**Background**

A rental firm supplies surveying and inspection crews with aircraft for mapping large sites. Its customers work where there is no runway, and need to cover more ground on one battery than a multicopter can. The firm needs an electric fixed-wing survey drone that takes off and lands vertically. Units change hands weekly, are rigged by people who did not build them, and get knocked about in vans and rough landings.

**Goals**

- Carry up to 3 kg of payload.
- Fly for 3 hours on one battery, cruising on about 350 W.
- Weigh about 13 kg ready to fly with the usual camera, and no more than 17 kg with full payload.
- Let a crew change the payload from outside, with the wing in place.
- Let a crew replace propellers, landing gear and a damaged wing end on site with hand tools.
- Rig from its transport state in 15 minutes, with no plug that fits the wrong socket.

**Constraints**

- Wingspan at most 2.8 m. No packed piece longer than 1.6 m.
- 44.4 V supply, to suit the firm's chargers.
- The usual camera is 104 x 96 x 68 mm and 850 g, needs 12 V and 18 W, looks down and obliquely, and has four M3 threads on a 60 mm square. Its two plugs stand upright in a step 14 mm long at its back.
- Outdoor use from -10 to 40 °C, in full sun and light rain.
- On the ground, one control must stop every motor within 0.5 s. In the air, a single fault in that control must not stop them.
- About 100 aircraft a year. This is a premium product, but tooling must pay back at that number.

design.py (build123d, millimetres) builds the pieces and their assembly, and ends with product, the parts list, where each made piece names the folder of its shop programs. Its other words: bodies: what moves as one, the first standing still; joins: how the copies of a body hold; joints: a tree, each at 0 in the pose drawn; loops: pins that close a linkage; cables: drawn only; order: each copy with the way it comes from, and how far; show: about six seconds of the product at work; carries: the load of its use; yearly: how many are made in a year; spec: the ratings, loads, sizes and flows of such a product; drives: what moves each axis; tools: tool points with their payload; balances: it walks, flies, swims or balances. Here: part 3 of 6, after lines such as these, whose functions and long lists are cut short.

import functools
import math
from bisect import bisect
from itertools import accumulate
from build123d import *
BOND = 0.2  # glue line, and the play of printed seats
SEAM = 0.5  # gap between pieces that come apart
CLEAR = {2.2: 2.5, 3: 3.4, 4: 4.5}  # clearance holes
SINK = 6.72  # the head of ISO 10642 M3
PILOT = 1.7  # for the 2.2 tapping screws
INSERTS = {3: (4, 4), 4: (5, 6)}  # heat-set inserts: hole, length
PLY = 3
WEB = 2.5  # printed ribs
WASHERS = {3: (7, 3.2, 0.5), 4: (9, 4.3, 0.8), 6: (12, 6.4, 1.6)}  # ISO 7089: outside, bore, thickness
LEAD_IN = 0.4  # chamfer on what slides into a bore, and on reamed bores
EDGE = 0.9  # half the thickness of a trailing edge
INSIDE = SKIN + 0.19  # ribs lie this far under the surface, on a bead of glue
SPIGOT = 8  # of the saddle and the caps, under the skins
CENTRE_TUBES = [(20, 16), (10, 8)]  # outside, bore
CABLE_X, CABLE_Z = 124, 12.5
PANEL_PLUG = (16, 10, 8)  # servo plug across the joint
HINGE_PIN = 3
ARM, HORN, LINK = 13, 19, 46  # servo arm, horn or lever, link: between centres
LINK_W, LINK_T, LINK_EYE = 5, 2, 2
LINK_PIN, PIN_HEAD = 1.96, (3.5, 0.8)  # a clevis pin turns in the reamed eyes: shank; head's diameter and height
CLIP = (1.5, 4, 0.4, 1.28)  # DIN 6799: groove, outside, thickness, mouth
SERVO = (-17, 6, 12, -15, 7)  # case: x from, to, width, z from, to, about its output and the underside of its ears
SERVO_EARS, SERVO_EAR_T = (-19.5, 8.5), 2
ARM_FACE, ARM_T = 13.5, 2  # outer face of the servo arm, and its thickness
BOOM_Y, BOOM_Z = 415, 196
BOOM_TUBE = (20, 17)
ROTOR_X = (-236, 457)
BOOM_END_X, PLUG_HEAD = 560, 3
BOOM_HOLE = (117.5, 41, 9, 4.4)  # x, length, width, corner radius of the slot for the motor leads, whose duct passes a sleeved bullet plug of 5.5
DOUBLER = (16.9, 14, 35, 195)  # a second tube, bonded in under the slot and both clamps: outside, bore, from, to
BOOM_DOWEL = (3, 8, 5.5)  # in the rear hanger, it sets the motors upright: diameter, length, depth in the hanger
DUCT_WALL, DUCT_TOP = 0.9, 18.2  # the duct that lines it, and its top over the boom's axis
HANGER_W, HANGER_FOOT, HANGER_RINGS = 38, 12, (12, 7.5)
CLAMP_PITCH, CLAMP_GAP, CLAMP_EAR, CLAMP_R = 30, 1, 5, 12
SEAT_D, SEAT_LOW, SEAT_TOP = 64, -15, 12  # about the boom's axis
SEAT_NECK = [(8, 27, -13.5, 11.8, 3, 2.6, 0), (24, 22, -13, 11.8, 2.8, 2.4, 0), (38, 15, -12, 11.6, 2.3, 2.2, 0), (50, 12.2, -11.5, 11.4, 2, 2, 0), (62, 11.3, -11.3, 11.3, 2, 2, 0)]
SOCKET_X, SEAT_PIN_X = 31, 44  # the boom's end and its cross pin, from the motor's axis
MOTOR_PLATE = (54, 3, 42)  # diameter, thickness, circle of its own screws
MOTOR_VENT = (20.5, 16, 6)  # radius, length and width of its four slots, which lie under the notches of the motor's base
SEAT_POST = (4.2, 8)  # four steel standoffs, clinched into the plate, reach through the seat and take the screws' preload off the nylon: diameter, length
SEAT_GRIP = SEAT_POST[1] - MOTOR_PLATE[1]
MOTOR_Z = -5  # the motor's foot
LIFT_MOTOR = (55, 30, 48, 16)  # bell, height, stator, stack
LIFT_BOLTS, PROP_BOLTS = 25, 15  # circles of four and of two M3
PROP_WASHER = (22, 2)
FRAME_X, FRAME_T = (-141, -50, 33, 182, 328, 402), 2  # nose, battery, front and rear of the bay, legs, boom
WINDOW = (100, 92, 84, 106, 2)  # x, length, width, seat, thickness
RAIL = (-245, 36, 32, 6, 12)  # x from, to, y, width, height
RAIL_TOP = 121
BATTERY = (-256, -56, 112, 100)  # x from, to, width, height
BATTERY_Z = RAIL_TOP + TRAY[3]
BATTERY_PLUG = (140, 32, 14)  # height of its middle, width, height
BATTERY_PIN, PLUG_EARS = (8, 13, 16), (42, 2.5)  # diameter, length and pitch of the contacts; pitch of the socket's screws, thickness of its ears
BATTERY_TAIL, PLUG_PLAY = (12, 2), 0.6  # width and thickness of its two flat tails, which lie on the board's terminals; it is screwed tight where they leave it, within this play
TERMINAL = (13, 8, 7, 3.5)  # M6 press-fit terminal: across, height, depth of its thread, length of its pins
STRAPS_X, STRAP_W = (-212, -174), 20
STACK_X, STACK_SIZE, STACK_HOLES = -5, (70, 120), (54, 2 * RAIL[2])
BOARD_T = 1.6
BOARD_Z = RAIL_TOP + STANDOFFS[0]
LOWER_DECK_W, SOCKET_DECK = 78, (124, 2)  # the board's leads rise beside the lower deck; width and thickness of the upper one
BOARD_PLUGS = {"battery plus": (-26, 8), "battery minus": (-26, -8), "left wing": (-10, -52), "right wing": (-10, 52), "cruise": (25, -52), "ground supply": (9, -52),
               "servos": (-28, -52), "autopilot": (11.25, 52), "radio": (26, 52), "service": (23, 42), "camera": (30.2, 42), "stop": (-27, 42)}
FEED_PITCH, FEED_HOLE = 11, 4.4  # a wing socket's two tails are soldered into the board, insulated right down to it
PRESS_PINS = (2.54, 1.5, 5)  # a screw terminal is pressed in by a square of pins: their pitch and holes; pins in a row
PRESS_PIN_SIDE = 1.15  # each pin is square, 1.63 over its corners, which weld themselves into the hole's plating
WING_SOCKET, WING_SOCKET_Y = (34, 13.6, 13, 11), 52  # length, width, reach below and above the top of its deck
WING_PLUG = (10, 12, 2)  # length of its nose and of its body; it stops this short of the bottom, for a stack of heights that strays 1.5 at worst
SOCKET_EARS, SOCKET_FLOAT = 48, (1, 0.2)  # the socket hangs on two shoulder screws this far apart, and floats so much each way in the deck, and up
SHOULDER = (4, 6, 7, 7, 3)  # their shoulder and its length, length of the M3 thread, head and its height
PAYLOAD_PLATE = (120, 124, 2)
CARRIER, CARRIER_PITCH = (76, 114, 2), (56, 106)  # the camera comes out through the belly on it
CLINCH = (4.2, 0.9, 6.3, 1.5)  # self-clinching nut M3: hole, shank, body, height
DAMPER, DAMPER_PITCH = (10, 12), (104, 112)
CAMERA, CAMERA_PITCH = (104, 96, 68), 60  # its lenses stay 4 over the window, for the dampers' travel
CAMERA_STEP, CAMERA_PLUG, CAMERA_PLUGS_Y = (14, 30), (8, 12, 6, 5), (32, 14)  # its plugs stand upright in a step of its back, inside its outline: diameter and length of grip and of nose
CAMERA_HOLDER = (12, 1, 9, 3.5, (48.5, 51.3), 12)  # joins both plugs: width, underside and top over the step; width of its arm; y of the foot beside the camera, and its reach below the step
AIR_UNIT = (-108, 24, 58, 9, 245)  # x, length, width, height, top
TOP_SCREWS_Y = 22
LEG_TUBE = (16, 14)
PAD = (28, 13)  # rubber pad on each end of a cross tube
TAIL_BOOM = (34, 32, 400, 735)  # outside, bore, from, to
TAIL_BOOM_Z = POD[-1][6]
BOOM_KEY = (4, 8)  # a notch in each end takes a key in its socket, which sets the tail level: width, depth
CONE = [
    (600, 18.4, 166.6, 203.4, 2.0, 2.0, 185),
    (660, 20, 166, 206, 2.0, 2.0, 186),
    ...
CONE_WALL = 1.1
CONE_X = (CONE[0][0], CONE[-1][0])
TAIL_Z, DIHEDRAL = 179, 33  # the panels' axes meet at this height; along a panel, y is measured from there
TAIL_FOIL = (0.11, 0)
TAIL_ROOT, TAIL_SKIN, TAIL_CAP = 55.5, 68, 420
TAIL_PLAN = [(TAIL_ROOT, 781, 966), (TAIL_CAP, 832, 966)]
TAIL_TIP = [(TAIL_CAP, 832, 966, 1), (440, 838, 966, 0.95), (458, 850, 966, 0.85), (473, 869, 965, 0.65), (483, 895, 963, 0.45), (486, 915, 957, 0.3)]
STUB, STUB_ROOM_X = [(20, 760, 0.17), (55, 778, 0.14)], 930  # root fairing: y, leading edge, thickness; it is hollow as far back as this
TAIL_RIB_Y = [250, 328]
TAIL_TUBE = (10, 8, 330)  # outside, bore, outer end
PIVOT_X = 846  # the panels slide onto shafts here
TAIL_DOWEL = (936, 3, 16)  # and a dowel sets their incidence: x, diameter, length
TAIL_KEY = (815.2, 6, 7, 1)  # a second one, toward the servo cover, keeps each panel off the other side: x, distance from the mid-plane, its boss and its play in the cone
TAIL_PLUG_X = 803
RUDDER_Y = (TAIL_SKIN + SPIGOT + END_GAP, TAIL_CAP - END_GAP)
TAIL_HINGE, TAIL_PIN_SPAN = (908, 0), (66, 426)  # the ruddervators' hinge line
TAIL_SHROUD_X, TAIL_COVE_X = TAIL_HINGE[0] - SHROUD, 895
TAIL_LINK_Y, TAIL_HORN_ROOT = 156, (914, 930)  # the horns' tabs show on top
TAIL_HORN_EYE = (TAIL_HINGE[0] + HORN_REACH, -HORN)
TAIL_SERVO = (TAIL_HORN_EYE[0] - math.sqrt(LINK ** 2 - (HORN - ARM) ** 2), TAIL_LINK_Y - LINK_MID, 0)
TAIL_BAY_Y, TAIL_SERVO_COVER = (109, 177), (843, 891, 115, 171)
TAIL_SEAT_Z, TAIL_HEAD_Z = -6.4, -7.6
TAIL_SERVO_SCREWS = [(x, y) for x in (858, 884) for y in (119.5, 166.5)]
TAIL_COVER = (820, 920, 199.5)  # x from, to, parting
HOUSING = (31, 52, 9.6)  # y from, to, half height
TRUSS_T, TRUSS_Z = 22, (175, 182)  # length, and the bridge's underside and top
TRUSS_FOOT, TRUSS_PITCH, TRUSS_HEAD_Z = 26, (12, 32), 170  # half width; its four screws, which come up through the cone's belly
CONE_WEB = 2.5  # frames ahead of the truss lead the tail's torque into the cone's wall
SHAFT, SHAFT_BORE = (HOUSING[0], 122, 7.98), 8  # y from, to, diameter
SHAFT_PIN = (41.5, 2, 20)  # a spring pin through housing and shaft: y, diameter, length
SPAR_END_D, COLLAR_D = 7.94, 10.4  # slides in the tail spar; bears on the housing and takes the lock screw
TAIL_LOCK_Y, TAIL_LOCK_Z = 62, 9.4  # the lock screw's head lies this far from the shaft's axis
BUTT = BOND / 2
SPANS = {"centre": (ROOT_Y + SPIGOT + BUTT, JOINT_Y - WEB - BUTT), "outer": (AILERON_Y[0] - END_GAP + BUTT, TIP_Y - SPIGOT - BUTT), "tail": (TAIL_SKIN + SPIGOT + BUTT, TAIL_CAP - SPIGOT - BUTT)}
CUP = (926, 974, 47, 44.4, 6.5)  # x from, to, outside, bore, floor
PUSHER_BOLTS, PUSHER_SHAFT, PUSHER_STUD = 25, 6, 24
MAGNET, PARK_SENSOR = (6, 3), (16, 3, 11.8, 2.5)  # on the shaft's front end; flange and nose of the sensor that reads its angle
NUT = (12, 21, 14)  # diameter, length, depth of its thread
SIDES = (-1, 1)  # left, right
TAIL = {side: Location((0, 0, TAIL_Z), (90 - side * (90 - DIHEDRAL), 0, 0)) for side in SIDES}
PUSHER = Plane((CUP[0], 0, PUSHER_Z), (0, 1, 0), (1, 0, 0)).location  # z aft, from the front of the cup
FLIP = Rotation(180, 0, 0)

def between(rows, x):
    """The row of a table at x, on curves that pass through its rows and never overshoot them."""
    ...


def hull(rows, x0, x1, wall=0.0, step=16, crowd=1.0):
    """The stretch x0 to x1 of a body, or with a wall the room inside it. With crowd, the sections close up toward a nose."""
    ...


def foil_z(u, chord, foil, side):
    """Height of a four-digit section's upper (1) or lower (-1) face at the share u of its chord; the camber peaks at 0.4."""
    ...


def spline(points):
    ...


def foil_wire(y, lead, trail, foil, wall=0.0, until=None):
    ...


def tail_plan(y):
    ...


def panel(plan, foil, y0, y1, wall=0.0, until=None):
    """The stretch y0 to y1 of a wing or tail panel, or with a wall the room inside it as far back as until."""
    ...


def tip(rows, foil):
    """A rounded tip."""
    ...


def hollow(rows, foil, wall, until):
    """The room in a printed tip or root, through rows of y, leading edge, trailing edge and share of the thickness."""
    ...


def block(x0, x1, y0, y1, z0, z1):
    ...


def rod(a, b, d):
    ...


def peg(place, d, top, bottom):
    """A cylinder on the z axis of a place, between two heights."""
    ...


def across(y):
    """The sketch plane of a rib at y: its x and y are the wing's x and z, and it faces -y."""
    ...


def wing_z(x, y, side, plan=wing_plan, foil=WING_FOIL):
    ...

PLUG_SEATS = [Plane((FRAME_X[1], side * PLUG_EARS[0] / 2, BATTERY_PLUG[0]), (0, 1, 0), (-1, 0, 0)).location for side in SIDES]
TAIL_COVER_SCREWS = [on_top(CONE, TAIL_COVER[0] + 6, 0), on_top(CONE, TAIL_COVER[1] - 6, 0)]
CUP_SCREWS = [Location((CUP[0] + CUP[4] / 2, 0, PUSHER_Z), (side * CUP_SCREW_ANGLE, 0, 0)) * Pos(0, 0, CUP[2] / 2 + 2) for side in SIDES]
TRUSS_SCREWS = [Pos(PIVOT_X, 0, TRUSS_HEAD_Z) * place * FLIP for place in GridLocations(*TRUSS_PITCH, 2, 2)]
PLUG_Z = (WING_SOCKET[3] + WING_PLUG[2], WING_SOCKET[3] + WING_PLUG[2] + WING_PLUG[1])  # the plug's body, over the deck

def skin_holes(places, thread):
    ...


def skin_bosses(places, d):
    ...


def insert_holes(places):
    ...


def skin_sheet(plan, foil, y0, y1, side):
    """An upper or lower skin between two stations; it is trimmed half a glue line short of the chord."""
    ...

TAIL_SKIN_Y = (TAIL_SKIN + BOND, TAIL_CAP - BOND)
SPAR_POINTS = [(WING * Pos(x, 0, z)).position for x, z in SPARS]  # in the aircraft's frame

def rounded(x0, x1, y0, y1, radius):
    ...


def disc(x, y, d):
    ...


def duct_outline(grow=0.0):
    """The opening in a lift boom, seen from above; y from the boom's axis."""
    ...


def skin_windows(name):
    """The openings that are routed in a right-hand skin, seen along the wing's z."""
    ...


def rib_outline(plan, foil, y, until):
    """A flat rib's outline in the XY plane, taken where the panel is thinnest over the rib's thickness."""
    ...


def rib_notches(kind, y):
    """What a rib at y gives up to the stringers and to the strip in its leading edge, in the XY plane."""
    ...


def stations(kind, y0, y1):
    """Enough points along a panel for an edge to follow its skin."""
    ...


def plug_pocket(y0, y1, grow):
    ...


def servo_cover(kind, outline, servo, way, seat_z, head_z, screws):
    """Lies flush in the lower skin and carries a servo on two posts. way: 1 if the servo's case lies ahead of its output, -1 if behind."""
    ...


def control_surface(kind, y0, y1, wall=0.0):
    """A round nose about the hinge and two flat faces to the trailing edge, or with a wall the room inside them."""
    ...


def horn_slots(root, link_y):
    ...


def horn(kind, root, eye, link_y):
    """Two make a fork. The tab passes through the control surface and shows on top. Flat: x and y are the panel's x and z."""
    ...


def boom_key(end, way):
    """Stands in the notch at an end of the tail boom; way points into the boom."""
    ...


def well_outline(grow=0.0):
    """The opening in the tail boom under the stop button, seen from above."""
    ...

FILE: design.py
def make_socket_deck():
    """Carries the radio, and comes down over both wing sockets, which then hang in its notches."""
    (length, width, _, _), play = WING_SOCKET, SOCKET_FLOAT[0]
    with BuildPart() as deck:
        with BuildSketch() as outline:
            Rectangle(STACK_SIZE[0], SOCKET_DECK[0])
            with GridLocations(0, 2 * WING_SOCKET_Y + width, 1, 2):
                Rectangle(length + 2 * play + 1, 2 * (width + play) + 1, mode=Mode.SUBTRACT)
            fillet(outline.vertices(), 1.5)
            RectangleRounded(40, 28, 8, mode=Mode.SUBTRACT)
            with GridLocations(*STACK_HOLES, 2, 2):
                Circle(CLEAR[3] / 2, mode=Mode.SUBTRACT)
            with GridLocations(SOCKET_EARS, 2 * WING_SOCKET_Y, 2, 2):
                Circle(SHOULDER[0] / 2 + play, mode=Mode.SUBTRACT)
        extrude(amount=SOCKET_DECK[1])
    return deck.part


def make_power_board():
    pitch, d, rows = PRESS_PINS
    with BuildPart() as board:
        with BuildSketch():
            RectangleRounded(*STACK_SIZE, 3)
            with GridLocations(*STACK_HOLES, 2, 2):
                Circle(1.6, mode=Mode.SUBTRACT)
            with Locations(BOARD_PLUGS["battery plus"], BOARD_PLUGS["battery minus"]), GridLocations(pitch, pitch, rows, rows):
                Circle(d / 2, mode=Mode.SUBTRACT)
            with Locations(BOARD_PLUGS["left wing"], BOARD_PLUGS["right wing"]), GridLocations(FEED_PITCH, 0, 2, 1):
                Circle(FEED_HOLE / 2, mode=Mode.SUBTRACT)
        extrude(amount=BOARD_T)
    return board.part


def make_payload_plate():
    """Stays on its dampers; any payload comes up to its four nuts on a carrier."""
    length, width, thick = PAYLOAD_PLATE
    with BuildPart() as plate:
        with BuildSketch():
            RectangleRounded(length, width, 7)
            for pitch, d in ((DAMPER_PITCH, CLEAR[3]), (CARRIER_PITCH, CLINCH[0]), ((CAMERA_PITCH, CAMERA_PITCH), 6.5)):  # the last clear the heads of the camera's screws
                with GridLocations(*pitch, 2, 2):
                    Circle(d / 2, mode=Mode.SUBTRACT)
            Circle(26, mode=Mode.SUBTRACT)
            with GridLocations(0, 94, 1, 2):
                SlotOverall(40, 16, mode=Mode.SUBTRACT)
            with GridLocations(92, 0, 2, 1):
                SlotOverall(66, 14, rotation=90, mode=Mode.SUBTRACT)
        extrude(amount=thick)
    return plate.part


def make_camera_carrier():
    length, width, thick = CARRIER
    with BuildPart() as carrier:
        with BuildSketch():
            RectangleRounded(length, width, 5)
            for pitch in (CARRIER_PITCH, (CAMERA_PITCH, CAMERA_PITCH)):
                with GridLocations(*pitch, 2, 2):
                    Circle(CLEAR[3] / 2, mode=Mode.SUBTRACT)
            RectangleRounded(46, 92, 12, mode=Mode.SUBTRACT)
        extrude(amount=thick)
    return carrier.part


def make_camera_plug_holder():
    """Bonded to both plugs while they stand in their sockets, so that their keys line up. Origin on the step, in the plugs' plane and the camera's middle.

    Turned round, the keys stop it; moved along by one socket, its foot or the plug that has no socket lands in the step.
    """
    width, low, top, arm, (inner, outer), deep = CAMERA_HOLDER
    half = width / 2
    with BuildPart() as holder:
        add(block(-half, half, CAMERA_PLUGS_Y[1] - half, CAMERA_PLUGS_Y[0] + half, low, top))
        add(block(-half, arm - half, -outer, CAMERA_PLUGS_Y[1], low, top))
        add(block(-half, arm - half, -outer, -inner, -deep, top))
        add([peg(Pos(0, y), CAMERA_PLUG[0] + BOND, top + 1, low - 1) for y in CAMERA_PLUGS_Y], mode=Mode.SUBTRACT)
    return holder.part


def make_camera_window():
    _, length, width, _, thick = WINDOW
    with BuildPart() as pane:
        with BuildSketch():
            RectangleRounded(length, width, 4)
        extrude(amount=thick)
    return pane.part


# ================================================================ lift booms
def hanger_outline(k):
    """In the XY plane, about the spar: a ring and the foot that reaches down to the boom."""
    ring, drop = HANGER_RINGS[k], round(SPAR_POINTS[k].Z - BOOM_Z - CLAMP_GAP / 2, 2)
    reach = math.hypot(HANGER_FOOT / 2, drop)
    turn = math.atan2(-drop, HANGER_FOOT / 2) + math.acos(ring / reach)
    x, y = ring * math.cos(turn), ring * math.sin(turn)
    return Face(Wire([Edge.make_three_point_arc((x, y), (0, ring), (-x, y)), *Wire.make_polygon([(-x, y), (-HANGER_FOOT / 2, -drop), (HANGER_FOOT / 2, -drop), (x, y)], close=False).edges()]))


def hanger_drop(k):
    """From the spar's axis down to the boom's."""
    return round(SPAR_POINTS[k].Z - BOOM_Z, 2)


HANGER_TAP, HANGER_DRILL = 9, 11.5
HANGER_BORES = [d + 0.1 for d, _ in CENTRE_TUBES]  # glue line
DOWEL_HOLE = BOOM_DOWEL[0] + 0.1


def hanger(k):
    """Bonded on a spar inside the wing; its foot comes out through the lower skin and is the upper half of a boom clamp."""
    with BuildPart() as body:
        with BuildSketch(Plane.XZ):
            add(hanger_outline(k))
            Circle(HANGER_BORES[k] / 2, mode=Mode.SUBTRACT)
        extrude(amount=HANGER_W / 2, both=True)
        chamfer([edge for edge in body.edges().filter_by(GeomType.CIRCLE) if edge.is_closed and abs(edge.arc_center.Y) > 1], LEAD_IN)
        with BuildSketch(Plane.YZ):
            with Locations((0, -hanger_drop(k))):
                Circle(BOOM_TUBE[0] / 2)
        extrude(amount=20, both=True, mode=Mode.SUBTRACT)
        with Locations(*(Pos(0, side * CLAMP_PITCH / 2, CLAMP_GAP / 2 - hanger_drop(k)) * FLIP for side in SIDES)):
            Hole(1.5, HANGER_TAP)  # M3
            Hole(1.25, HANGER_DRILL)
        if k:
            with Locations(Pos(0, 0, -hanger_drop(k)) * FLIP):
                Hole(DOWEL_HOLE / 2, BOOM_TUBE[0] / 2 + BOOM_DOWEL[2])
    return body.part


def make_front_hanger():
    return hanger(0)


def make_rear_hanger():
    return hanger(1)


def clamp_outline():
    """In the XY plane, about the boom's axis."""
    with BuildSketch() as outline:
        with Locations((0, -CLAMP_GAP / 2 - CLAMP_EAR / 2)):
            Rectangle(HANGER_W, CLAMP_EAR)
        Circle(CLAMP_R)
        Circle(BOOM_TUBE[0] / 2, mode=Mode.SUBTRACT)
        with Locations((0, 15 - CLAMP_GAP / 2)):
            Rectangle(40, 30, mode=Mode.SUBTRACT)
        fillet([v for v in outline.vertices() if abs(v.Y + CLAMP_GAP / 2 + CLAMP_EAR) < 0.01 and abs(v.X) < CLAMP_R], 3.1)
    return outline.sketch.face()


def make_boom_clamp():
    with BuildPart() as cap:
        extrude(Plane.YZ * clamp_outline(), amount=HANGER_FOOT / 2, both=True)
        with Locations(*((0, side * CLAMP_PITCH / 2) for side in SIDES)):
            Hole(CLEAR[3] / 2)
    return cap.part


def make_lead_duct():
    """Keeps the motor leads off the cut carbon and out of the wind between boom and wing. x as in the aircraft; y and z from the boom's axis."""
    along_boom = lambda d: rod((BOOM_HOLE[0] - BOOM_HOLE[1], 0, 0), (BOOM_HOLE[0] + BOOM_HOLE[1], 0, 0), d)
    with BuildPart() as duct:
        extrude(duct_outline(1.5), amount=BOOM_TUBE[0] / 2 + 1.5, dir=(0, 0, 1))  # a collar that sits on the boom
        add(along_boom(BOOM_TUBE[0] + BOND), mode=Mode.SUBTRACT)
        extrude(duct_outline(-BOND / 2), amount=DUCT_TOP, dir=(0, 0, 1))
        extrude(duct_outline(-BOND / 2 - DUCT_WALL), amount=DUCT_TOP, dir=(0, 0, 1), mode=Mode.SUBTRACT)
        add(along_boom(DOUBLER[1] - 0.6), mode=Mode.SUBTRACT)
    return duct.part


def motor_seat(ways):
    """A bowl for the motor, faired into the boom. ways: 1 for a neck aft, -1 for one forward."""
    plate_d, plate_t, plate_bolts = MOTOR_PLATE
    floor = MOTOR_Z - plate_t
    with BuildPart() as seat:
        with BuildSketch(Plane.XZ) as bowl:
            with Locations((SEAT_D / 4, (SEAT_LOW + SEAT_TOP) / 2)):
                Rectangle(SEAT_D / 2, SEAT_TOP - SEAT_LOW)
            rim = bowl.vertices().group_by(Axis.X)[-1].sort_by(Axis.Y)
            fillet(rim[0], 12)
            fillet(bowl.vertices().group_by(Axis.X)[-1].sort_by(Axis.Y)[-1], 1.5)
        revolve(axis=Axis.Z)
        for way in ways:
            turn = Rotation(0, 0, 90 - 90 * way)
            add(turn * hull(SEAT_NECK, SEAT_NECK[0][0], SEAT_NECK[-1][0], step=7))
            add([turn * rod((SOCKET_X, 0, 0), (70, 0, 0), BOOM_TUBE[0] + BOND), turn * rod((20, 0, 0), (SOCKET_X, 0, 0), 15), turn * rod((SEAT_PIN_X, -20, 0), (SEAT_PIN_X, 20, 0), 3 + BOND / 2)], mode=Mode.SUBTRACT)
        add([peg(Pos(), LIFT_MOTOR[0] + 3, 20, MOTOR_Z), peg(Pos(), plate_d + 2 * BOND, MOTOR_Z, floor)], mode=Mode.SUBTRACT)
        with BuildSketch(Plane.XY.offset(floor)):  # cooling air rises and rain drains through the plate's slots, and the motor's screws have room
            Circle(LIFT_BOLTS / 2 + 3.5)
            for turn in (0, 90):
                RectangleRounded(2 * MOTOR_VENT[0] + MOTOR_VENT[2], MOTOR_VENT[1], 3, rotation=turn)
        extrude(amount=SEAT_LOW, mode=Mode.SUBTRACT)
        with Locations(Pos(0, 0, SEAT_LOW) * FLIP):
            with PolarLocations(plate_bolts / 2, 4, 45):
                CounterBoreHole(SEAT_POST[0] / 2 + BOND, WASHERS[3][0] / 2 + 0.3, floor - SEAT_GRIP - SEAT_LOW)
    return seat.part


def make_front_motor_seat():
    return motor_seat([1])


def make_rear_motor_seat():
    return motor_seat([-1, 1])


MOTOR_PLATE_POSTS = [tuple(place.position)[:2] for place in PolarLocations(MOTOR_PLATE[2] / 2, 4, 45)]


def make_motor_plate():
    d, thick, _ = MOTOR_PLATE
    with BuildPart() as plate:
        with BuildSketch():
            Circle(d / 2)
            Circle(6, mode=Mode.SUBTRACT)
            with PolarLocations(LIFT_BOLTS / 2, 4, 45):
                Circle(CLEAR[3] / 2, mode=Mode.SUBTRACT)
            with Locations(*MOTOR_PLATE_POSTS):
                Circle(SEAT_POST[0] / 2, mode=Mode.SUBTRACT)
            with PolarLocations(MOTOR_VENT[0], 4):
                SlotOverall(*MOTOR_VENT[1:], rotation=90, mode=Mode.SUBTRACT)
        extrude(amount=thick)
    return plate.part


def make_propeller_washer():
    d, thick = PROP_WASHER
    with BuildPart() as washer:
        with BuildSketch():
            Circle(d / 2)
            Circle(2.2, mode=Mode.SUBTRACT)
            with PolarLocations(PROP_BOLTS / 2, 2):
                Circle(1.6, mode=Mode.SUBTRACT)
        extrude(amount=thick)
    return washer.part

# ================================================================ tail
def stub(wall=0.0):
    """The right panel's root fairing, or the room inside it."""
    ends = (STUB[0][0] + 2 * bool(wall), STUB[1][0] - 2 * bool(wall))
    rows = [(y, *between(STUB, y)) for y in ends]
    return TAIL[1] * Solid.make_loft([foil_wire(y, lead, CONE_X[1] - 1, (thick, 0), wall, STUB_ROOM_X if wall else None) for y, lead, thick in rows])


def tail_plug_pocket(y0, y1, grow):
    return Pos(TAIL_PLUG_X - CABLE_X, 0, -CABLE_Z) * plug_pocket(y0, y1, grow)


def tail_dowel_hole(y0, y1):
    return rod((TAIL_DOWEL[0], y0, 0), (TAIL_DOWEL[0], y1, 0), TAIL_DOWEL[1] + BOND)


def tail_key(y0, y1, way, d):
    """A cylinder on the second dowel's axis; way: the face of the panel's frame that it lies toward."""
    x, off = TAIL_KEY[:2]
    return rod((x, y0, way * off), (x, y1, way * off), d)


def cone_frames():
    """What stays solid in the cone: a ring ahead of the cover, a half frame and a pad under the truss, and seats for the servo sockets and the second dowels."""
    ring_x, truss_x = TAIL_COVER[0] - 1 - CONE_WEB, PIVOT_X - TRUSS_T / 2 - SEAM - CONE_WEB
    web = lambda x, top, opening: block(x, x + CONE_WEB, -70, 70, 160, top).cut(Solid.extrude(Plane.YZ.offset(x - 1) * opening, (CONE_WEB + 2, 0, 0)))
    return [web(ring_x, 240, rounded(-29, 29, 177, 217, 16)), web(truss_x, TAIL_COVER[2] - 1, rounded(-20, 20, 183, 220, 8)),
            block(truss_x + 1, PIVOT_X + TRUSS_T / 2, -40, 40, 160, TRUSS_Z[0]), *(TAIL[side] * tail_plug_pocket(STUB[1][0] - PANEL_PLUG[1], STUB[1][0], 1.5) for side in SIDES),
            *(TAIL[side] * tail_key(STUB[1][0] - PANEL_PLUG[1] - 0.5, STUB[1][0], -side, TAIL_KEY[2]) for side in SIDES)]


@functools.cache
def cone_shell():
    """The tail cone and its cover before they are parted."""
    boom_d, _, _, boom_end = TAIL_BOOM
    with BuildPart() as shell:
        add(hull(CONE, *CONE_X))
        add([stub(), stub().mirror(Plane.XZ)])
        rooms = [hull(CONE, a, b, CONE_WALL, step=13) for a, b in ((CONE_X[0] + 30, boom_end - 12), (boom_end + 2, CUP[0] - 2), (CUP[0] + 8, CONE_X[1] - 2.5))]
        for room in (*rooms, stub(CONE_WALL), stub(CONE_WALL).mirror(Plane.XZ)):
            add(room.cut(*cone_frames()), mode=Mode.SUBTRACT)
        add([rod((CONE_X[0], 0, TAIL_BOOM_Z), (boom_end, 0, TAIL_BOOM_Z), boom_d + BOND), rod((boom_end, 0, TAIL_BOOM_Z), (boom_end + 4, 0, TAIL_BOOM_Z), boom_d - 4)], mode=Mode.SUBTRACT)
    return shell.part


def make_tail_cone():
    x0, x1, parting = TAIL_COVER
    with BuildPart() as cone:
        add(cone_shell())
        add(block(x0, x1, -70, 70, parting, 270), mode=Mode.SUBTRACT)
        for a, b, root in ((x0, x0 + 11, (x0 - 6, x0)), (x1 - 11, x1, (x1, x1 + 6))):  # tabs for the cover's screws
            tab = hull(CONE, a, b, CONE_WALL + 0.15).fuse(hull(CONE, *root, CONE_WALL / 2)).cut(hull(CONE, a - 7, b + 7, 3.2))
            add(tab & block(a - 7, b + 7, -12, 12, 212, 270))
        add(skin_bosses(TAIL_COVER_SCREWS, 8))
        add(insert_holes(TAIL_COVER_SCREWS), mode=Mode.SUBTRACT)
        add([cutter for place in TRUSS_SCREWS for cutter in (peg(place, 6.4, 6, 0), peg(place, CLEAR[3], 0, -6))], mode=Mode.SUBTRACT)
        add(boom_key(TAIL_BOOM[3], -1))
        for side, place in TAIL.items():
            face = STUB[1][0]
            add([place * tail_plug_pocket(face - PANEL_PLUG[1] - 0.3, face + 1, BUTT), place * tail_dowel_hole(face - TAIL_DOWEL[2] / 2 - 1, face + 1),
                 place * tail_key(face - TAIL_DOWEL[2] / 2 - 1, face + 1, -side, TAIL_DOWEL[1] + TAIL_KEY[3])], mode=Mode.SUBTRACT)
        add([peg(PUSHER, CUP[2] + BOND, CUP[1] - CUP[0], 0), peg(PUSHER, CUP[2] - 7, 0, -5)], mode=Mode.SUBTRACT)
        extrude(Plane.YZ.offset(CUP[0] - 5) * rounded(-11, 11, 185, 193, 3), amount=CUP[1] - CUP[0], dir=(1, 0, 0), mode=Mode.SUBTRACT)  # cooling air leaves here
        add([cutter for place in CUP_SCREWS for cutter in (peg(place, 6.4, 9, 0), peg(place, CLEAR[3], 0, -4))], mode=Mode.SUBTRACT)
    return cone.part


def make_tail_cover():
    x0, x1, parting = TAIL_COVER
    with BuildPart() as cover:
        add(cone_shell())
        add(block(x0 + BOND, x1 - BOND, -70, 70, parting + BOND, 270), mode=Mode.INTERSECT)
        for side in SIDES:  # notches that pass over the shafts' collars
            slot = rounded(PIVOT_X - 6, PIVOT_X + 6, *sorted((6 * side, -25 * side)), 5.9)
            extrude(TAIL[side] * (across(STUB[1][0] - 1) * slot), amount=6, both=True, mode=Mode.SUBTRACT)
        add(skin_holes(TAIL_COVER_SCREWS, 3), mode=Mode.SUBTRACT)
    return cover.part


def tail_point(y, n):
    """(y, z) in the aircraft of a point y along the right panel and n above it."""
    turn = math.radians(DIHEDRAL)
    return y * math.cos(turn) - n * math.sin(turn), TAIL_Z + y * math.sin(turn) + n * math.cos(turn)


def truss_outline():
    """In the XY plane, with the aircraft's y and z: two housings for the shafts, on a bridge."""
    y0, y1, half = HOUSING
    low, top = TRUSS_Z
    right = [(TRUSS_FOOT, low), tail_point(y0 + 2, -half - 2.7), tail_point(y0 + 13, -half), tail_point(y1, -half), tail_point(y1, half), tail_point(y0, half), tail_point(y0, -half + 0.5), (19, top)]
    plain = Face(Wire.make_polygon([*right, *((-y, z) for y, z in right[::-1])]))
    inner = [v for v in plain.vertices() if any(math.dist((abs(v.X), v.Y), right[k]) < 0.01 for k in (2, 6, 7))]
    return plain.fillet_2d(3.2, inner)


TRUSS_TAPS = [tuple(place.position)[:2] for place in GridLocations(*TRUSS_PITCH, 2, 2)]


def make_tail_truss():
    """x runs from the shafts' plane; y and z are the aircraft's."""
    pin_y, pin_d, _ = SHAFT_PIN
    with BuildPart() as truss:
        extrude(Plane.YZ * truss_outline(), amount=TRUSS_T / 2, both=True)
        for place in TAIL.values():
            add([place * rod((0, HOUSING[0] - 0.5, 0), (0, 60, 0), SHAFT_BORE), place * rod((-TRUSS_T, pin_y, 0), (TRUSS_T, pin_y, 0), pin_d),
                 place * Solid.make_cone(SHAFT_BORE / 2, SHAFT_BORE / 2 + 1, 1, Plane((0, HOUSING[1] - LEAD_IN, 0), z_dir=(0, 1, 0)))], mode=Mode.SUBTRACT)
        with Locations(*((*place, TRUSS_Z[1]) for place in TRUSS_TAPS)):
            Hole(1.5, 10)  # M3
    return truss.part


def make_tail_shaft():
    """z is the distance along the panel. It is pinned into the truss up to its collar, which takes the panel's lock screw."""
    z0, z1, d = SHAFT
    with BuildPart() as shaft:
        with BuildSketch(Plane.XZ):
            with BuildLine():
                Polyline((0, z0), (d / 2 - 0.5, z0), (d / 2, z0 + 0.5), (d / 2, HOUSING[1]), (COLLAR_D / 2, HOUSING[1]), (COLLAR_D / 2, TAIL_SKIN),
                         (SPAR_END_D / 2, TAIL_SKIN), (SPAR_END_D / 2, z1 - 1), (SPAR_END_D / 2 - 1, z1), (0, z1), close=True)
            make_face()
        revolve(axis=Axis.Z)
        add([rod((-5, 0, SHAFT_PIN[0]), (5, 0, SHAFT_PIN[0]), SHAFT_PIN[1]), rod((0, -6, TAIL_LOCK_Y), (0, 6, TAIL_LOCK_Y), 3)], mode=Mode.SUBTRACT)  # pin, M3
    return shaft.part


def pear(r0, r1, reach):
    """Two circles on the y axis and their common tangents."""
    lean = math.asin((r0 - r1) / reach)
    (a, b), (c, d) = (r0 * math.cos(lean), r0 * math.sin(lean)), (r1 * math.cos(lean), reach + r1 * math.sin(lean))
    return Face(Wire([Edge.make_three_point_arc((-a, b), (0, -r0), (a, b)), Edge.make_line((a, b), (c, d)),
                      Edge.make_three_point_arc((c, d), (0, reach + r1), (-c, d)), Edge.make_line((-c, d), (-a, b))]))


def tail_skin(side, window):
    """side: which face of the panel's frame it covers; that frame's z points up on the right panel and down on the left."""
    with BuildPart() as skin:
        add(skin_sheet(tail_plan, TAIL_FOIL, *TAIL_SKIN_Y, side))
        add(block(TAIL_SHROUD_X, TAIL_PLAN[0][2] + 1, TAIL_ROOT, TAIL_CAP + 1, -20, 20), mode=Mode.SUBTRACT)
        for face in skin_windows("tail lower") * window:
            extrude(face, amount=20, both=True, mode=Mode.SUBTRACT)
    return skin.part


def make_tail_skin_a():
    """On top of the right panel."""
    return tail_skin(1, False)


def make_tail_skin_b():
    """On top of the left panel."""
    return tail_skin(-1, False)


def make_tail_skin_c():
    """Under the right panel."""
    return tail_skin(-1, True)


def make_tail_skin_d():
    """Under the left panel."""
    return tail_skin(1, True)


def tail_rib(y):
    with BuildPart() as rib:
        with BuildSketch():
            add(rib_outline(tail_plan, TAIL_FOIL, y, TAIL_COVE_X - BUTT))
            add([disc(PIVOT_X, 0, TAIL_TUBE[0] + BOND), disc(TAIL_COVE_X - 14, 0, 8), *rib_notches("tail", y)], mode=Mode.SUBTRACT)
        extrude(amount=PLY)
    return rib.part


def make_tail_rib_1():
    return tail_rib(TAIL_RIB_Y[0])


def make_tail_rib_2():
    return tail_rib(TAIL_RIB_Y[1])


def make_tail_web():
    """Closes the panel ahead of the ruddervator. Flat: x along the span, y the panel's z."""
    upper = [(y, wing_z(TAIL_COVE_X + PLY, y, 1, tail_plan, TAIL_FOIL) - INSIDE) for y in stations("tail", *SPANS["tail"])]
    with BuildPart() as web:
        with BuildSketch():
            with BuildLine():
                Polyline(*((y, -z) for y, z in upper), *upper[::-1], close=True)
            make_face()
        extrude(amount=PLY)
    return web.part


TAIL_LEAD_X = TAIL_SERVO[0] + 7  # the servo's lead comes in here


def make_tail_servo_bay():
    """Alike left and right: the cover is screwed to whichever ends of its four posts lie underneath."""
    y0, y1 = TAIL_BAY_Y
    with BuildPart() as bay:
        for y in (y0, y1 - WEB):
            add(panel(tail_plan, TAIL_FOIL, y, y + WEB, INSIDE, TAIL_COVE_X - BUTT))
            for face in [*rib_notches("tail", y + WEB / 2), *[disc(TAIL_LEAD_X, 0, 9)] * (y == y0)]:
                extrude(across(y) * face, amount=WEB + 1, both=True, mode=Mode.SUBTRACT)
        add(rod((PIVOT_X, y0, 0), (PIVOT_X, y1, 0), TAIL_TUBE[0] + 2.4))
        for x, y in TAIL_SERVO_SCREWS:
            root, way = (y0, 1) if y < TAIL_SERVO[1] else (y1, -1)
            add(block(x - 3.5, x + 3.5, root + way, y + way * 3.5, TAIL_SEAT_Z, -TAIL_SEAT_Z))
        add([rod((PIVOT_X, y0, 0), (PIVOT_X, y1, 0), TAIL_TUBE[0] + BOND), *(peg(Pos(*place), PILOT, 10, -10) for place in TAIL_SERVO_SCREWS)], mode=Mode.SUBTRACT)
    return bay.part


@functools.cache
def make_right_tail_servo_cover():
    return servo_cover("tail", TAIL_SERVO_COVER, TAIL_SERVO, -1, TAIL_SEAT_Z, TAIL_HEAD_Z, TAIL_SERVO_SCREWS)


def make_left_tail_servo_cover():
    with BuildPart() as cover:
        add(make_right_tail_servo_cover())
        mirror(about=Plane.XY, mode=Mode.REPLACE)
    return cover.part


def tail_pin_hole(y0, y1, play):
    return rod((TAIL_HINGE[0], y0, TAIL_HINGE[1]), (TAIL_HINGE[0], y1, TAIL_HINGE[1]), HINGE_PIN + play)


def make_ruddervator():
    """Alike left and right."""
    y0, y1 = RUDDER_Y
    middle, vent_x = (TAIL_LINK_Y + y1) / 2, TAIL_HINGE[0] + 26
    with BuildPart() as surface:
        add(control_surface("tail", y0, y1))
        add([control_surface("tail", *room, 0.85) for room in ((y0 + 3, TAIL_LINK_Y - 5), (TAIL_LINK_Y + 5, middle - 1), (middle + 1, y1 - 3))], mode=Mode.SUBTRACT)
        add([tail_pin_hole(y0, y1, BOND), rod((vent_x, y0, 0), (vent_x, y1, 0), 4), *horn_slots(TAIL_HORN_ROOT, TAIL_LINK_Y)], mode=Mode.SUBTRACT)  # the second lets the powder out
    return surface.part


def make_tail_horn():
    return horn("tail", TAIL_HORN_ROOT, TAIL_HORN_EYE, TAIL_LINK_Y)


def make_tail_root():
    """Alike left and right: the lock screw goes in from whichever face lies underneath. Holds the servo plug, the hinge pin's inner end and two dowels, the second in the hole toward the servo cover."""
    end = TAIL_SKIN + SPIGOT
    solid = [block(x - half, x + half, 0, y, -20, 20) for x, half, y in ((PIVOT_X, 8, 100), (TAIL_HINGE[0] - 4, 8, 100), (TAIL_PLUG_X, PANEL_PLUG[0] / 2 + 1.5, TAIL_ROOT + PANEL_PLUG[1]),
                                                                                (TAIL_KEY[0], TAIL_KEY[2] / 2, TAIL_ROOT + TAIL_DOWEL[2] / 2 + 1.5))]
    with BuildPart() as root:
        add(panel(tail_plan, TAIL_FOIL, TAIL_ROOT, end))
        add(block(0, TAIL_SHROUD_X + BOND, TAIL_SKIN, end + 1, -20, 20), mode=Mode.SUBTRACT)
        add(panel(tail_plan, TAIL_FOIL, TAIL_SKIN, end, INSIDE, TAIL_SHROUD_X + 2))
        add(hollow([(y, *tail_plan(y), 1) for y in (TAIL_ROOT + 1.2, end + 1)], TAIL_FOIL, 2.3, TAIL_DOWEL[0] - 4).cut(*solid), mode=Mode.SUBTRACT)
        add([rod((PIVOT_X, TAIL_ROOT, 0), (PIVOT_X, TAIL_SKIN, 0), COLLAR_D + 0.3), rod((PIVOT_X, TAIL_SKIN, 0), (PIVOT_X, end, 0), TAIL_TUBE[0] + BOND),
             tail_plug_pocket(TAIL_ROOT - 1, TAIL_ROOT + PANEL_PLUG[1] + 0.3, BUTT), tail_dowel_hole(TAIL_ROOT - 1, TAIL_ROOT + TAIL_DOWEL[2] / 2), tail_pin_hole(TAIL_PIN_SPAN[0], end, 0.1),
             *(tail_key(TAIL_ROOT - 1, TAIL_ROOT + TAIL_DOWEL[2] / 2, way, TAIL_DOWEL[1] + BOND) for way in SIDES)], mode=Mode.SUBTRACT)
        with Locations(*(Pos(PIVOT_X, TAIL_LOCK_Y) * turn * Pos(0, 0, TAIL_LOCK_Z) for turn in (Pos(), FLIP))):
            CounterSinkHole(CLEAR[3] / 2, SINK / 2, 6, 90)
    return root.part


def make_tail_tip():
    trail = TAIL_PLAN[0][2]
    bearing = block(TAIL_COVE_X - 8, TAIL_HINGE[0] + 5, TAIL_CAP, TAIL_PIN_SPAN[1] + 1, -20, 20)
    with BuildPart() as cap:
        add(tip(TAIL_TIP, TAIL_FOIL))
        add(panel(tail_plan, TAIL_FOIL, TAIL_CAP - SPIGOT, TAIL_CAP, INSIDE, TAIL_COVE_X + PLY))
        add([hollow([(TAIL_CAP + 1, *TAIL_TIP[0][1:]), *TAIL_TIP[1:4]], TAIL_FOIL, 0.95, trail - 14).cut(bearing),
             hollow([(y, *TAIL_TIP[0][1:]) for y in (TAIL_CAP - SPIGOT - 1, TAIL_CAP + 2)], TAIL_FOIL, 2.3, TAIL_COVE_X - 10)], mode=Mode.SUBTRACT)
        add(tail_pin_hole(TAIL_CAP, TAIL_PIN_SPAN[1], 0.1), mode=Mode.SUBTRACT)
    return cap.part


CUP_EYE, CUP_VENTS, CUP_VENT_D, CUP_TAP, CUP_DRILL = 12, 30, 8, 5, 7
CUP_MOUTHS = [PUSHER.inverse() * place * Pos(0, 0, -2) for place in CUP_SCREWS]


def make_pusher_cup():
    """The pusher's bulkhead, whose rim shows as a ring round the motor. z aft from its front face; y is up."""
    x0, x1, d, bore, floor = CUP
    with BuildPart() as cup:
        Cylinder(d / 2, x1 - x0, align=(Align.CENTER, Align.CENTER, Align.MIN))
        chamfer(cup.edges().filter_by(GeomType.CIRCLE), 0.5)
        add([peg(Pos(), bore, x1 - x0, floor), peg(Pos(), CUP_EYE, floor, 0)], mode=Mode.SUBTRACT)
        with PolarLocations(PUSHER_BOLTS / 2, 4, 45):
            Hole(CLEAR[3] / 2)
        with PolarLocations(CUP_VENTS / 2, 4):
            Hole(CUP_VENT_D / 2)
        for mouth in CUP_MOUTHS:
            add([peg(mouth, 3, 1, -CUP_TAP), peg(mouth, 2.5, 0, -CUP_DRILL)], mode=Mode.SUBTRACT)  # M3
    return cup.part


NUT_DOME, NUT_DRILL, NUT_FLATS, NUT_FLAT_Z = 4, 17, 10, 10  # radius; depth of the core hole; across the flats, and where they begin


def make_spinner_nut():
    d, length, thread = NUT
    with BuildPart() as nut:
        with BuildSketch(Plane.XZ) as outline:
            with Locations((d / 4, length / 2)):
                Rectangle(d / 2, length)
            fillet(outline.vertices().group_by(Axis.X)[-1].sort_by(Axis.Y)[-1], NUT_DOME)
        revolve(axis=Axis.Z)
        add([peg(Pos(), PUSHER_SHAFT, thread, 0), peg(Pos(), 5, NUT_DRILL, 0)], mode=Mode.SUBTRACT)  # M6
        with Locations(*((side * (NUT_FLATS / 2 + 2), 0, NUT_FLAT_Z + 15) for side in SIDES)):
            Box(4, d, 30, mode=Mode.SUBTRACT)  # spanner flats
    return nut.part


# ================================================================ bought parts
def screw(d, length, head, height, kind):
    """Origin under the head, or on top of a countersunk one; shank toward -z."""
    r = d / 2
    shank = [(0, -length), (0.77 * r, -length), (r, 0.12 * d - length)]
    crown = {"cap": [(r, 0), (head / 2, 0), (head / 2, 0.9 * height), (0.45 * head, height), (0, height)],
             "countersunk": [(r, -height), (head / 2, 0), (0, 0)],
             "button": [(r, 0), (head / 2, 0), (head / 2, 0.15 * height), (0.44 * head, 0.5 * height), (0.34 * head, 0.8 * height), (0.22 * head, height), (0, height)]}[kind]
    with BuildPart() as part:
        with BuildSketch(Plane.XZ):
            Polygon(*shank, *crown, align=None)
        revolve(axis=Axis.Z)
        with BuildSketch(Plane.XY.offset(crown[-1][1])):
            RegularPolygon((0.4 if kind == "cap" else 0.33) * d, 6, major_radius=False)
        extrude(amount=-0.55 * height, mode=Mode.SUBTRACT)
    return part.part


def button_screw(length):
    return screw(3, length, 5.7, 1.65, "button")


def make_tapping_screw():
    with BuildPart() as part:
        with BuildSketch(Plane.XZ):
            Polygon((0, -6.5), (0.2, -6.5), (1.1, -4.74), (1.1, 0), (2.1, 0), (2.1, 1.06), (1.4, 1.83), (0, 1.83), align=None)
        revolve(axis=Axis.Z)
        with Locations((0, 0, 1.83)):
            Box(2.2, 0.5, 1.9, mode=Mode.SUBTRACT)
            Box(0.5, 2.2, 1.9, mode=Mode.SUBTRACT)
    return part.part


def tube(d, bore, z0, z1, *holes):
    with BuildPart() as part:
        with BuildSketch(Plane.XY.offset(z0)):
            Circle(d / 2)
            if bore:
                Circle(bore / 2, mode=Mode.SUBTRACT)
        extrude(amount=z1 - z0)
        if holes:
            add(list(holes), mode=Mode.SUBTRACT)
    return part.part


def carbon_tube(d, bore, z0, z1, *holes):
    """Its ends are chamfered, to find the bores that it is slid through."""
    with BuildPart() as part:
        add(tube(d, bore, z0, z1))
        chamfer(part.edges().filter_by(GeomType.CIRCLE).group_by(SortBy.RADIUS)[-1], LEAD_IN)
        if holes:
            add(list(holes), mode=Mode.SUBTRACT)
    return part.part


def dowel(d, length):
    with BuildPart() as pin:
        add(peg(Pos(), d, length, 0))
        chamfer(pin.edges().filter_by(GeomType.CIRCLE), d / 10)
    return pin.part


def make_spring_pin():
    """As driven in; free, it is 2.3 across. The slot faces the load."""
    _, d, length = SHAFT_PIN
    with BuildPart() as pin:
        add(dowel(d, length))
        add([peg(Pos(), 1.2, length, 0), block(0, d, -0.12, 0.12, 0, length)], mode=Mode.SUBTRACT)
    return pin.part


def insert(thread):
    return tube(INSERTS[thread][0], thread, -INSERTS[thread][1], 0)


def washer(thread):
    d, bore, thick = WASHERS[thread]
    return tube(d, bore, 0, thick)


def make_shoulder_screw():
    """Origin at the shoulder's end."""
    d, length, thread, head, height = SHOULDER
    with BuildPart() as part:
        add([peg(Pos(), head, length + height, length), peg(Pos(), d, length, 0), peg(Pos(), 2.2, 0, -1.5), peg(Pos(), 3, -1.5, -thread)])
        chamfer([part.edges().group_by(Axis.Z)[k][0] for k in (0, -1)], 0.3)
        with BuildSketch(Plane.XY.offset(length + height)):
            RegularPolygon(1, 6, major_radius=False)
        extrude(amount=-height / 2, mode=Mode.SUBTRACT)
    return part.part


def make_terminal():
    """A brass block with an M6 thread, on a square of pins."""
    (across, height, thread, pins), (pitch, _, rows) = TERMINAL, PRESS_PINS
    with BuildPart() as terminal:
        add(block(-across / 2, across / 2, -across / 2, across / 2, 0, height))
        with Locations((0, 0, -pins / 2)), GridLocations(pitch, pitch, rows, rows):
            Box(PRESS_PIN_SIDE, PRESS_PIN_SIDE, pins)
        with Locations((0, 0, height)):
            Hole(3, thread)
    return terminal.part


def make_clinch_nut():
    hole, shank, body, height = CLINCH
    with BuildPart() as nut:
        add([peg(Pos(), body, height, 0), peg(Pos(), hole, 0, -shank)])
        Hole(1.5)
    return nut.part


def make_magnet():
    with BuildPart() as magnet:
        add(peg(Pos(), *MAGNET, 0))
        chamfer(magnet.edges().filter_by(GeomType.CIRCLE), 0.15)
    return magnet.part


def make_park_sensor():
    """Its flange lies on the front of the pusher's cup, and its nose stands in the cup's eye."""
    flange, thick, nose, reach = PARK_SENSOR
    with BuildPart() as sensor:
        add([peg(Pos(), flange, 0, -thick), peg(Pos(), nose, reach, 0)])
    return sensor.part


PIN_PLAY = 0.05  # between a clevis pin's head and its clip


def clevis_pin(grip):
    """Origin under the head; a plain shank, and a groove for the clip."""
    r, groove, (head, height), z = LINK_PIN / 2, CLIP[0] / 2, PIN_HEAD, -grip - PIN_PLAY
    end = -round(grip + 1.6)
    with BuildPart() as pin:
        with BuildSketch(Plane.XZ):
            Polygon((0, end), (r - 0.2, end), (r, end + 0.2), (r, z - CLIP[2] - 0.04), (groove, z - CLIP[2] - 0.04), (groove, z), (r, z), (r, 0), (head / 2, 0), (head / 2, height), (0, height), align=None)
        revolve(axis=Axis.Z)
    return pin.part


def make_clip():
    """Its mouth faces +x."""
    groove, d, thick, mouth = CLIP
    with BuildPart() as clip:
        with BuildSketch():
            Circle(d / 2)
            Circle(groove / 2, mode=Mode.SUBTRACT)
            Rectangle(d, mouth, align=(Align.MIN, Align.CENTER), mode=Mode.SUBTRACT)
        extrude(amount=thick)
    return clip.part


def standoff(length):
    """M3, with a stud of 6 and a thread 6 deep."""
    with BuildPart() as part:
        add(peg(Pos(), 0.59 * 2 * 5.5, length, 0))
        chamfer(part.edges().filter_by(GeomType.CIRCLE), 0.44)
        with BuildSketch():
            RegularPolygon(5.5 / 2, 6, major_radius=False, rotation=30)
        extrude(amount=length, mode=Mode.INTERSECT)
        add(peg(Pos(), 3, length, length - 6), mode=Mode.SUBTRACT)
        add([peg(Pos(), 2.35, 0, -0.75), peg(Pos(), 3, -0.75, -6)])
        chamfer(part.edges().group_by(Axis.Z)[0], 0.3)
    return part.part


def boom_openings():
    """The slot for the leads and the dowel's hole, cut through boom and doubler together."""
    x = SPAR_POINTS[1].X
    return [Solid.extrude(Plane((0, 0, 0), (0, 0, 1), (0, 1, 0)) * duct_outline(), (0, 12, 0)), rod((0, 0, x), (0, 12, x), DOWEL_HOLE)]


def make_boom():
    """z along the boom, from the aircraft's x = 0; y is up."""
    pins = [rod((-11, 0, z), (11, 0, z), 3) for z in (ROTOR_X[0] + SEAT_PIN_X, ROTOR_X[1] - SEAT_PIN_X)]
    return carbon_tube(*BOOM_TUBE, ROTOR_X[0] + SOCKET_X, ROTOR_X[1] - SOCKET_X, *boom_openings(), *pins)


def make_tail_boom():
    """z along the boom, from the aircraft's x = 0; y is up."""
    width, deep = BOOM_KEY
    well = Solid.extrude(Plane((0, 0, 0), (0, 0, 1), (0, 1, 0)) * well_outline(), (0, 20, 0))
    return carbon_tube(*TAIL_BOOM, well, *(block(-width / 2, width / 2, 0, 20, end - deep, end + deep) for end in TAIL_BOOM[2:]))


def make_boom_stub():
    z = ROTOR_X[1] + SEAT_PIN_X
    return tube(*BOOM_TUBE, ROTOR_X[1] + SOCKET_X, BOOM_END_X - PLUG_HEAD, rod((-11, 0, z), (11, 0, z), 3))


def make_tube_plug():
    with BuildPart() as plug:
        add([peg(Pos(), BOOM_TUBE[0], PLUG_HEAD, 0), peg(Pos(), BOOM_TUBE[1] - 2.4, 0, -11)])
        fillet(plug.edges().group_by(Axis.Z)[-1], 1.2)
        add([peg(Pos(0, 0, -2.4 * k), BOOM_TUBE[1], 0.9, 0) for k in (1, 2, 3, 4)])  # barbs, as bent over in the tube
        add(peg(Pos(), BOOM_TUBE[1] - 4.8, 0, -11), mode=Mode.SUBTRACT)
    return plug.part


def make_pad():
    """A rubber cap over the end of a cross tube; z outboard from its mouth."""
    with BuildPart() as pad:
        add(peg(Pos(), PAD[0], PAD[1], 0))
        fillet(pad.edges().filter_by(GeomType.CIRCLE), 3)
        add(peg(Pos(), LEG_TUBE[0] - 0.5, PAD[1] - 3, 0), mode=Mode.SUBTRACT)  # stretched on
    return pad.part


MOTOR_FOOT, MOTOR_TUBE, MOTOR_CAP = 4, 15, 5  # an outrunner's base plate, bearing tube and propeller seat
SHAFT_END = 0.5  # its shaft ends this far inside the base


def motor_base(motor, bolts):
    _, height, stator, _ = motor
    with BuildPart() as base:
        with BuildSketch():
            Circle(stator / 2)
            with PolarLocations(stator / 2, 4, 45):
                Circle(stator * 0.17, mode=Mode.SUBTRACT)
            with PolarLocations(bolts / 2, 4):
                Circle(1.5, mode=Mode.SUBTRACT)
        extrude(amount=MOTOR_FOOT)
        add(peg(Pos(), MOTOR_TUBE, height - MOTOR_CAP - 0.5, 0))
        Hole(4.05)
    return base.part


def motor_windings(motor):
    _, height, stator, stack = motor
    low, top = MOTOR_FOOT + 0.4, height - MOTOR_CAP - 0.5
    with BuildPart() as windings:
        with Locations((0, 0, (low + top) / 2)):
            Cylinder(stator / 2, stack)
            Cylinder(stator / 2 - 1, top - low)
            Cylinder(MOTOR_TUBE / 2, height, mode=Mode.SUBTRACT)
            with PolarLocations(stator * 0.44, 12):
                Box(stator * 0.26, stator * 0.04, height, mode=Mode.SUBTRACT)
    return windings.part


def motor_bell(motor, seat, stud, stud_length, holes):
    """holes: pitch, diameter and depth of the two in its seat for the propeller."""
    d, height, stator, _ = motor
    with BuildPart() as bell:
        with BuildSketch(Plane.XZ):
            Polygon((stator / 2 + 0.3, MOTOR_FOOT + 0.5), (d / 2, MOTOR_FOOT + 0.5), (d / 2, height - MOTOR_CAP), (d / 2 - 3, height - 2.5), (seat / 2, height - 1), (seat / 2, height),
                    (stud / 2, height), (stud / 2, height + stud_length), (0, height + stud_length), (0, SHAFT_END), (4, SHAFT_END), (4, height - MOTOR_CAP), (stator / 2 + 0.3, height - MOTOR_CAP), align=None)
        revolve(axis=Axis.Z)
        with BuildSketch(Plane.XY.offset(height - MOTOR_CAP)):
            with PolarLocations((seat + stator) / 4, 6, 30):
                RectangleRounded((stator - seat) / 2 - 2, stator * 0.22, stator * 0.05)
        extrude(amount=MOTOR_CAP, mode=Mode.SUBTRACT)
        with Locations((0, 0, height)), GridLocations(holes[0], 0, 2, 1):
            Hole(holes[1] / 2, holes[2])
    return bell.part


def propeller(rows, pitch, hand, hub, bore, holes):
    """Two twisted blades along x on a hub that stands on z = 0; holes: pitch and diameter of the two beside its bore. Turning anticlockwise about z, hand 1 thrusts toward +z."""
    sections = []
    for r, chord, thick, sweep_back in rows:
        twist = min(math.atan(pitch / (2 * math.pi * r)), math.radians(9 + 0.62 * r))
        place = lambda u, v: (r, hand * (u * math.cos(twist) - v * math.sin(twist) + sweep_back), hub[1] / 2 + u * math.sin(twist) + v * math.cos(twist))
        faces = [spline([place(chord * (0.45 - u), foil_z(u, chord, (thick / chord, 0.025), side) - side * (EDGE - 0.2) * u - 0.02 * chord) for u in (0, 0.03, 0.12, 0.3, 0.55, 0.8, 1)]) for side in (1, -1)]
        sections.append(Wire([faces[0], Edge.make_line(faces[0] @ 1, faces[1] @ 1), faces[1]]))
    with BuildPart() as part:
        with PolarLocations(0, 2):
            add(Solid.make_loft(sections))
        add(peg(Pos(), hub[0], hub[1], 0))
        add([peg(Pos(), bore, 20, -9), *(peg(Pos(way * holes[0] / 2, 0), holes[1], 20, -9) for way in SIDES), peg(Pos(), hub[0] - 1, 0, -9), peg(Pos(), hub[0] - 1, 20, hub[1])], mode=Mode.SUBTRACT)
    return part.part


def make_servo_case():
    """Origin on the output's axis, level with the underside of the ears."""
    x0, x1, width, z0, z1 = SERVO
    with BuildPart() as case:
        add(block(x0, x1, -width / 2, width / 2, z0, z1))
        fillet(case.edges().filter_by(Axis.Z), 0.8)
        with BuildSketch():
            add(rounded(SERVO_EARS[0] - 2, SERVO_EARS[1] + 2, -4, 4, 1))
            with Locations(*((x, 0) for x in SERVO_EARS)):
                Circle(1.2, mode=Mode.SUBTRACT)
        extrude(amount=SERVO_EAR_T)
        add([peg(Pos(), 11, z1 + 2, z1), peg(Pos(-7, 0), 5.6, z1 + 2, z1)])
        with Locations((0, 0, z1 + 2)):
            Hole(2.55, 5)
    return case.part


def make_servo_arm():
    """The output shaft with its splined arm, which points along +y."""
    with BuildPart() as arm:
        extrude(Pos(0, 0, ARM_FACE) * pear(4.2, 2.4, ARM), amount=ARM_T, dir=(0, 0, -1))
        add([peg(Pos(), 8, ARM_FACE - ARM_T, SERVO[4] + 2.1), peg(Pos(), 5, ARM_FACE - ARM_T, SERVO[4] - 2.9), peg(Pos(), 3.8, ARM_FACE + 1, ARM_FACE)])
        with Locations((0, ARM)):
            Hole(LINK_EYE / 2)
    return arm.part


def case(size, radius=2, fins=0):
    """A boxed unit that stands on z = 0."""
    length, width, height = size
    with BuildPart() as unit:
        with BuildSketch():
            RectangleRounded(length, width, radius)
        extrude(amount=height)
        chamfer(unit.edges().group_by(Axis.Z)[-1], 0.8)
        if fins:
            with Locations((0, 0, height)):
                with GridLocations(length / (fins + 1), 0, fins, 1):
                    Box(length / (fins + 1) / 2, width, 4, mode=Mode.SUBTRACT)
    return unit.part


def make_air_unit():
    _, length, width, height, _ = AIR_UNIT
    with BuildPart() as unit:
        add(Pos(0, 0, -height) * case((length, width, height)))
        with GridLocations(0, 2 * TOP_SCREWS_Y, 1, 2):
            Hole(1.5, 6)
    return unit.part


CAMERA_SOCKETS = [Pos((CAMERA[0] - CAMERA_STEP[0]) / 2, y, -CAMERA_STEP[1]) for y in CAMERA_PLUGS_Y]


def make_camera():
    """Hangs from z = 0; one lens looks straight down, and four look obliquely across it, so that all five see through one window."""
    height = CAMERA[2]
    with BuildPart() as camera:
        with Locations((0, 0, -height / 2)):
            Box(*CAMERA)
        fillet(camera.edges().filter_by(Axis.Z), 12)
        for place in [Pos(0, 0, -height + 2) * FLIP, *(Rotation(0, 0, turn) * Location((30, 0, 5 - height), (0, 210, 0)) for turn in (0, 90, 180, 270))]:
            add(peg(place, 19, 9, -6))
            add(peg(place, 15, 14, 8), mode=Mode.SUBTRACT)
        with GridLocations(CAMERA_PITCH, CAMERA_PITCH, 2, 2):
            Hole(1.5, 6)
        add(block(CAMERA[0] / 2 - CAMERA_STEP[0], CAMERA[0], -CAMERA[1], CAMERA[1], -CAMERA_STEP[1], 1), mode=Mode.SUBTRACT)
        with Locations(*CAMERA_SOCKETS):
            Hole(CAMERA_PLUG[2] / 2, CAMERA_PLUG[3] + 0.5)
    return camera.part


def make_camera_plug():
    grip, length, nose, reach = CAMERA_PLUG
    with BuildPart() as plug:
        add([peg(Pos(), grip, length, 0), peg(Pos(), nose, 0, -reach)])
        chamfer([plug.edges().group_by(Axis.Z)[k][0] for k in (0, -1)], 0.6)
    return plug.part


def make_damper():
    with BuildPart() as damper:
        add([peg(Pos(), DAMPER[0], DAMPER[1], 0), peg(Pos(), 3, 0, -4)])
        with Locations((0, 0, DAMPER[1])):
            Hole(1.5, 5)
    return damper.part


BATTERY_PINS = [(side * BATTERY_PIN[2] / 2, BATTERY_PLUG[0]) for side in SIDES]


def make_battery():
    """Its contacts are sockets, sunk in the case behind a funnel each."""
    (x0, x1, width, height), (d, length, _) = BATTERY, BATTERY_PIN
    with BuildPart() as pack:
        add(block(x0, x1, -width / 2, width / 2, BATTERY_Z, BATTERY_Z + height))
        fillet(pack.edges().filter_by(Axis.X), 7)
        with Locations(*(Plane.YZ.offset(x1).location * Pos(*place) for place in BATTERY_PINS)):
            CounterSinkHole(d / 2, d / 2 + 1.5, length + 1, 90)
        add(block(x0, x0 + 6, -25, 25, BATTERY_Z + height - 30, BATTERY_Z + height - 14), mode=Mode.SUBTRACT)  # finger grip
    return pack.part


def make_battery_socket():
    """The dead side has the pins. The pack stops on its face, its ears are screwed to the bulkhead, and its tails to the board's terminals."""
    (z, width, height), (d, length, _), (pitch, ear), x = BATTERY_PLUG, BATTERY_PIN, PLUG_EARS, FRAME_X[1]
    (tail_w, tail_t), eye_x, land = BATTERY_TAIL, STACK_X + BOARD_PLUGS["battery plus"][0], BOARD_Z + BOARD_T + TERMINAL[1]
    with BuildPart() as socket:
        add([rod((BATTERY[1] - length, *place), (BATTERY[1] + 1, *place), d) for place in BATTERY_PINS])
        chamfer(socket.edges().group_by(Axis.X)[0], 2)
        add([block(BATTERY[1], x + 6, -width / 2, width / 2, z - height / 2, z + height / 2), block(x - ear, x, -pitch / 2 - 5, pitch / 2 + 5, z - height / 2, z + height / 2)])
        with BuildSketch(*(Plane(seat) for seat in PLUG_SEATS)):
            SlotCenterToCenter(2 * PLUG_PLAY, CLEAR[3], rotation=90)
        extrude(amount=ear, mode=Mode.SUBTRACT)
        with BuildSketch(Plane.XY.offset(land)):
            for y, _ in BATTERY_PINS:
                add(rounded(x, eye_x + tail_w / 2, y - tail_w / 2, y + tail_w / 2, 3))
                with Locations((eye_x, y)):
                    SlotCenterToCenter(2 * PLUG_PLAY, WASHERS[6][1], mode=Mode.SUBTRACT)
        extrude(amount=tail_t)
        add(block(x, eye_x + TERMINAL[0] / 2 + 1, -0.75, 0.75, z - height / 2, z + height / 2))  # the barrier between the poles
    return socket.part


def make_strap():
    """Round the battery and both rails; x from its middle."""
    half, top, rail = BATTERY[2] / 2, BATTERY_Z + BATTERY[3], RAIL[2] + RAIL[3] / 2
    right = [(rail + 0.3, RAIL_TOP - RAIL[4]), (half, RAIL_TOP), (half, top)]
    with BuildPart() as strap:
        with BuildSketch(Plane.YZ) as loop:
            Polygon(*right, *((-y, z) for y, z in right[::-1]), align=None)
            fillet(loop.vertices().group_by(Axis.Y)[-1], 7)
            inside = loop.sketch
            offset(amount=1)
            add(Plane.YZ.to_local_coords(inside), mode=Mode.SUBTRACT)
        extrude(amount=STRAP_W / 2, both=True)
    return strap.part

SHOULDER_Z = WASHERS[4][2] - SHOULDER[1]  # the shoulder screws seat this far under the deck's top


def make_wing_socket():
    """Hangs under the deck, whose top is z = 0, by two ears with threaded bushes; its mouth is a funnel for the plug that comes down with the wing."""
    length, width, below, above = WING_SOCKET
    with BuildPart() as socket:
        with BuildSketch(Plane.XY.offset(-below)):
            SlotCenterToCenter(SOCKET_EARS, 9)
        extrude(amount=below - SOCKET_DECK[1] - SOCKET_FLOAT[1])
        add([block(-length / 2, length / 2, -width / 2, width / 2, -below, above)])
        add(block(2 - length / 2, length / 2 - 2, 2 - width / 2, width / 2 - 2, above - WING_PLUG[0], above), mode=Mode.SUBTRACT)
        chamfer(socket.faces().sort_by(Axis.Z)[-1].inner_wires()[0].edges(), 1.2)
        with GridLocations(SOCKET_EARS, 0, 2, 1):
            CounterBoreHole(1.5, SHOULDER[0] / 2 + BUTT, -SHOULDER_Z, below)
    return socket.part


def make_wing_plug():
    length, width, _, _ = WING_SOCKET
    with BuildPart() as plug:
        add([block(2 - length / 2, length / 2 - 2, 2 - width / 2, width / 2 - 2, PLUG_Z[0] - WING_PLUG[0], PLUG_Z[0]), block(-length / 2, length / 2, -width / 2, width / 2, *PLUG_Z)])
        chamfer(plug.edges().group_by(Axis.Z)[0], 0.8)
    return plug.part


def panel_connector(male):
    """z points out of its rib, across the joint."""
    width, depth, height = PANEL_PLUG
    with BuildPart() as body:
        add(block(-width / 2, width / 2, -height / 2, height / 2, -depth, 0))
        add([peg(Pos(x, 0), 1.5 if male else 1.6, 5 if male else 0, 0 if male else -6) for x in (-4.5, 0, 3.5)], mode=Mode.ADD if male else Mode.SUBTRACT)
    return body.part
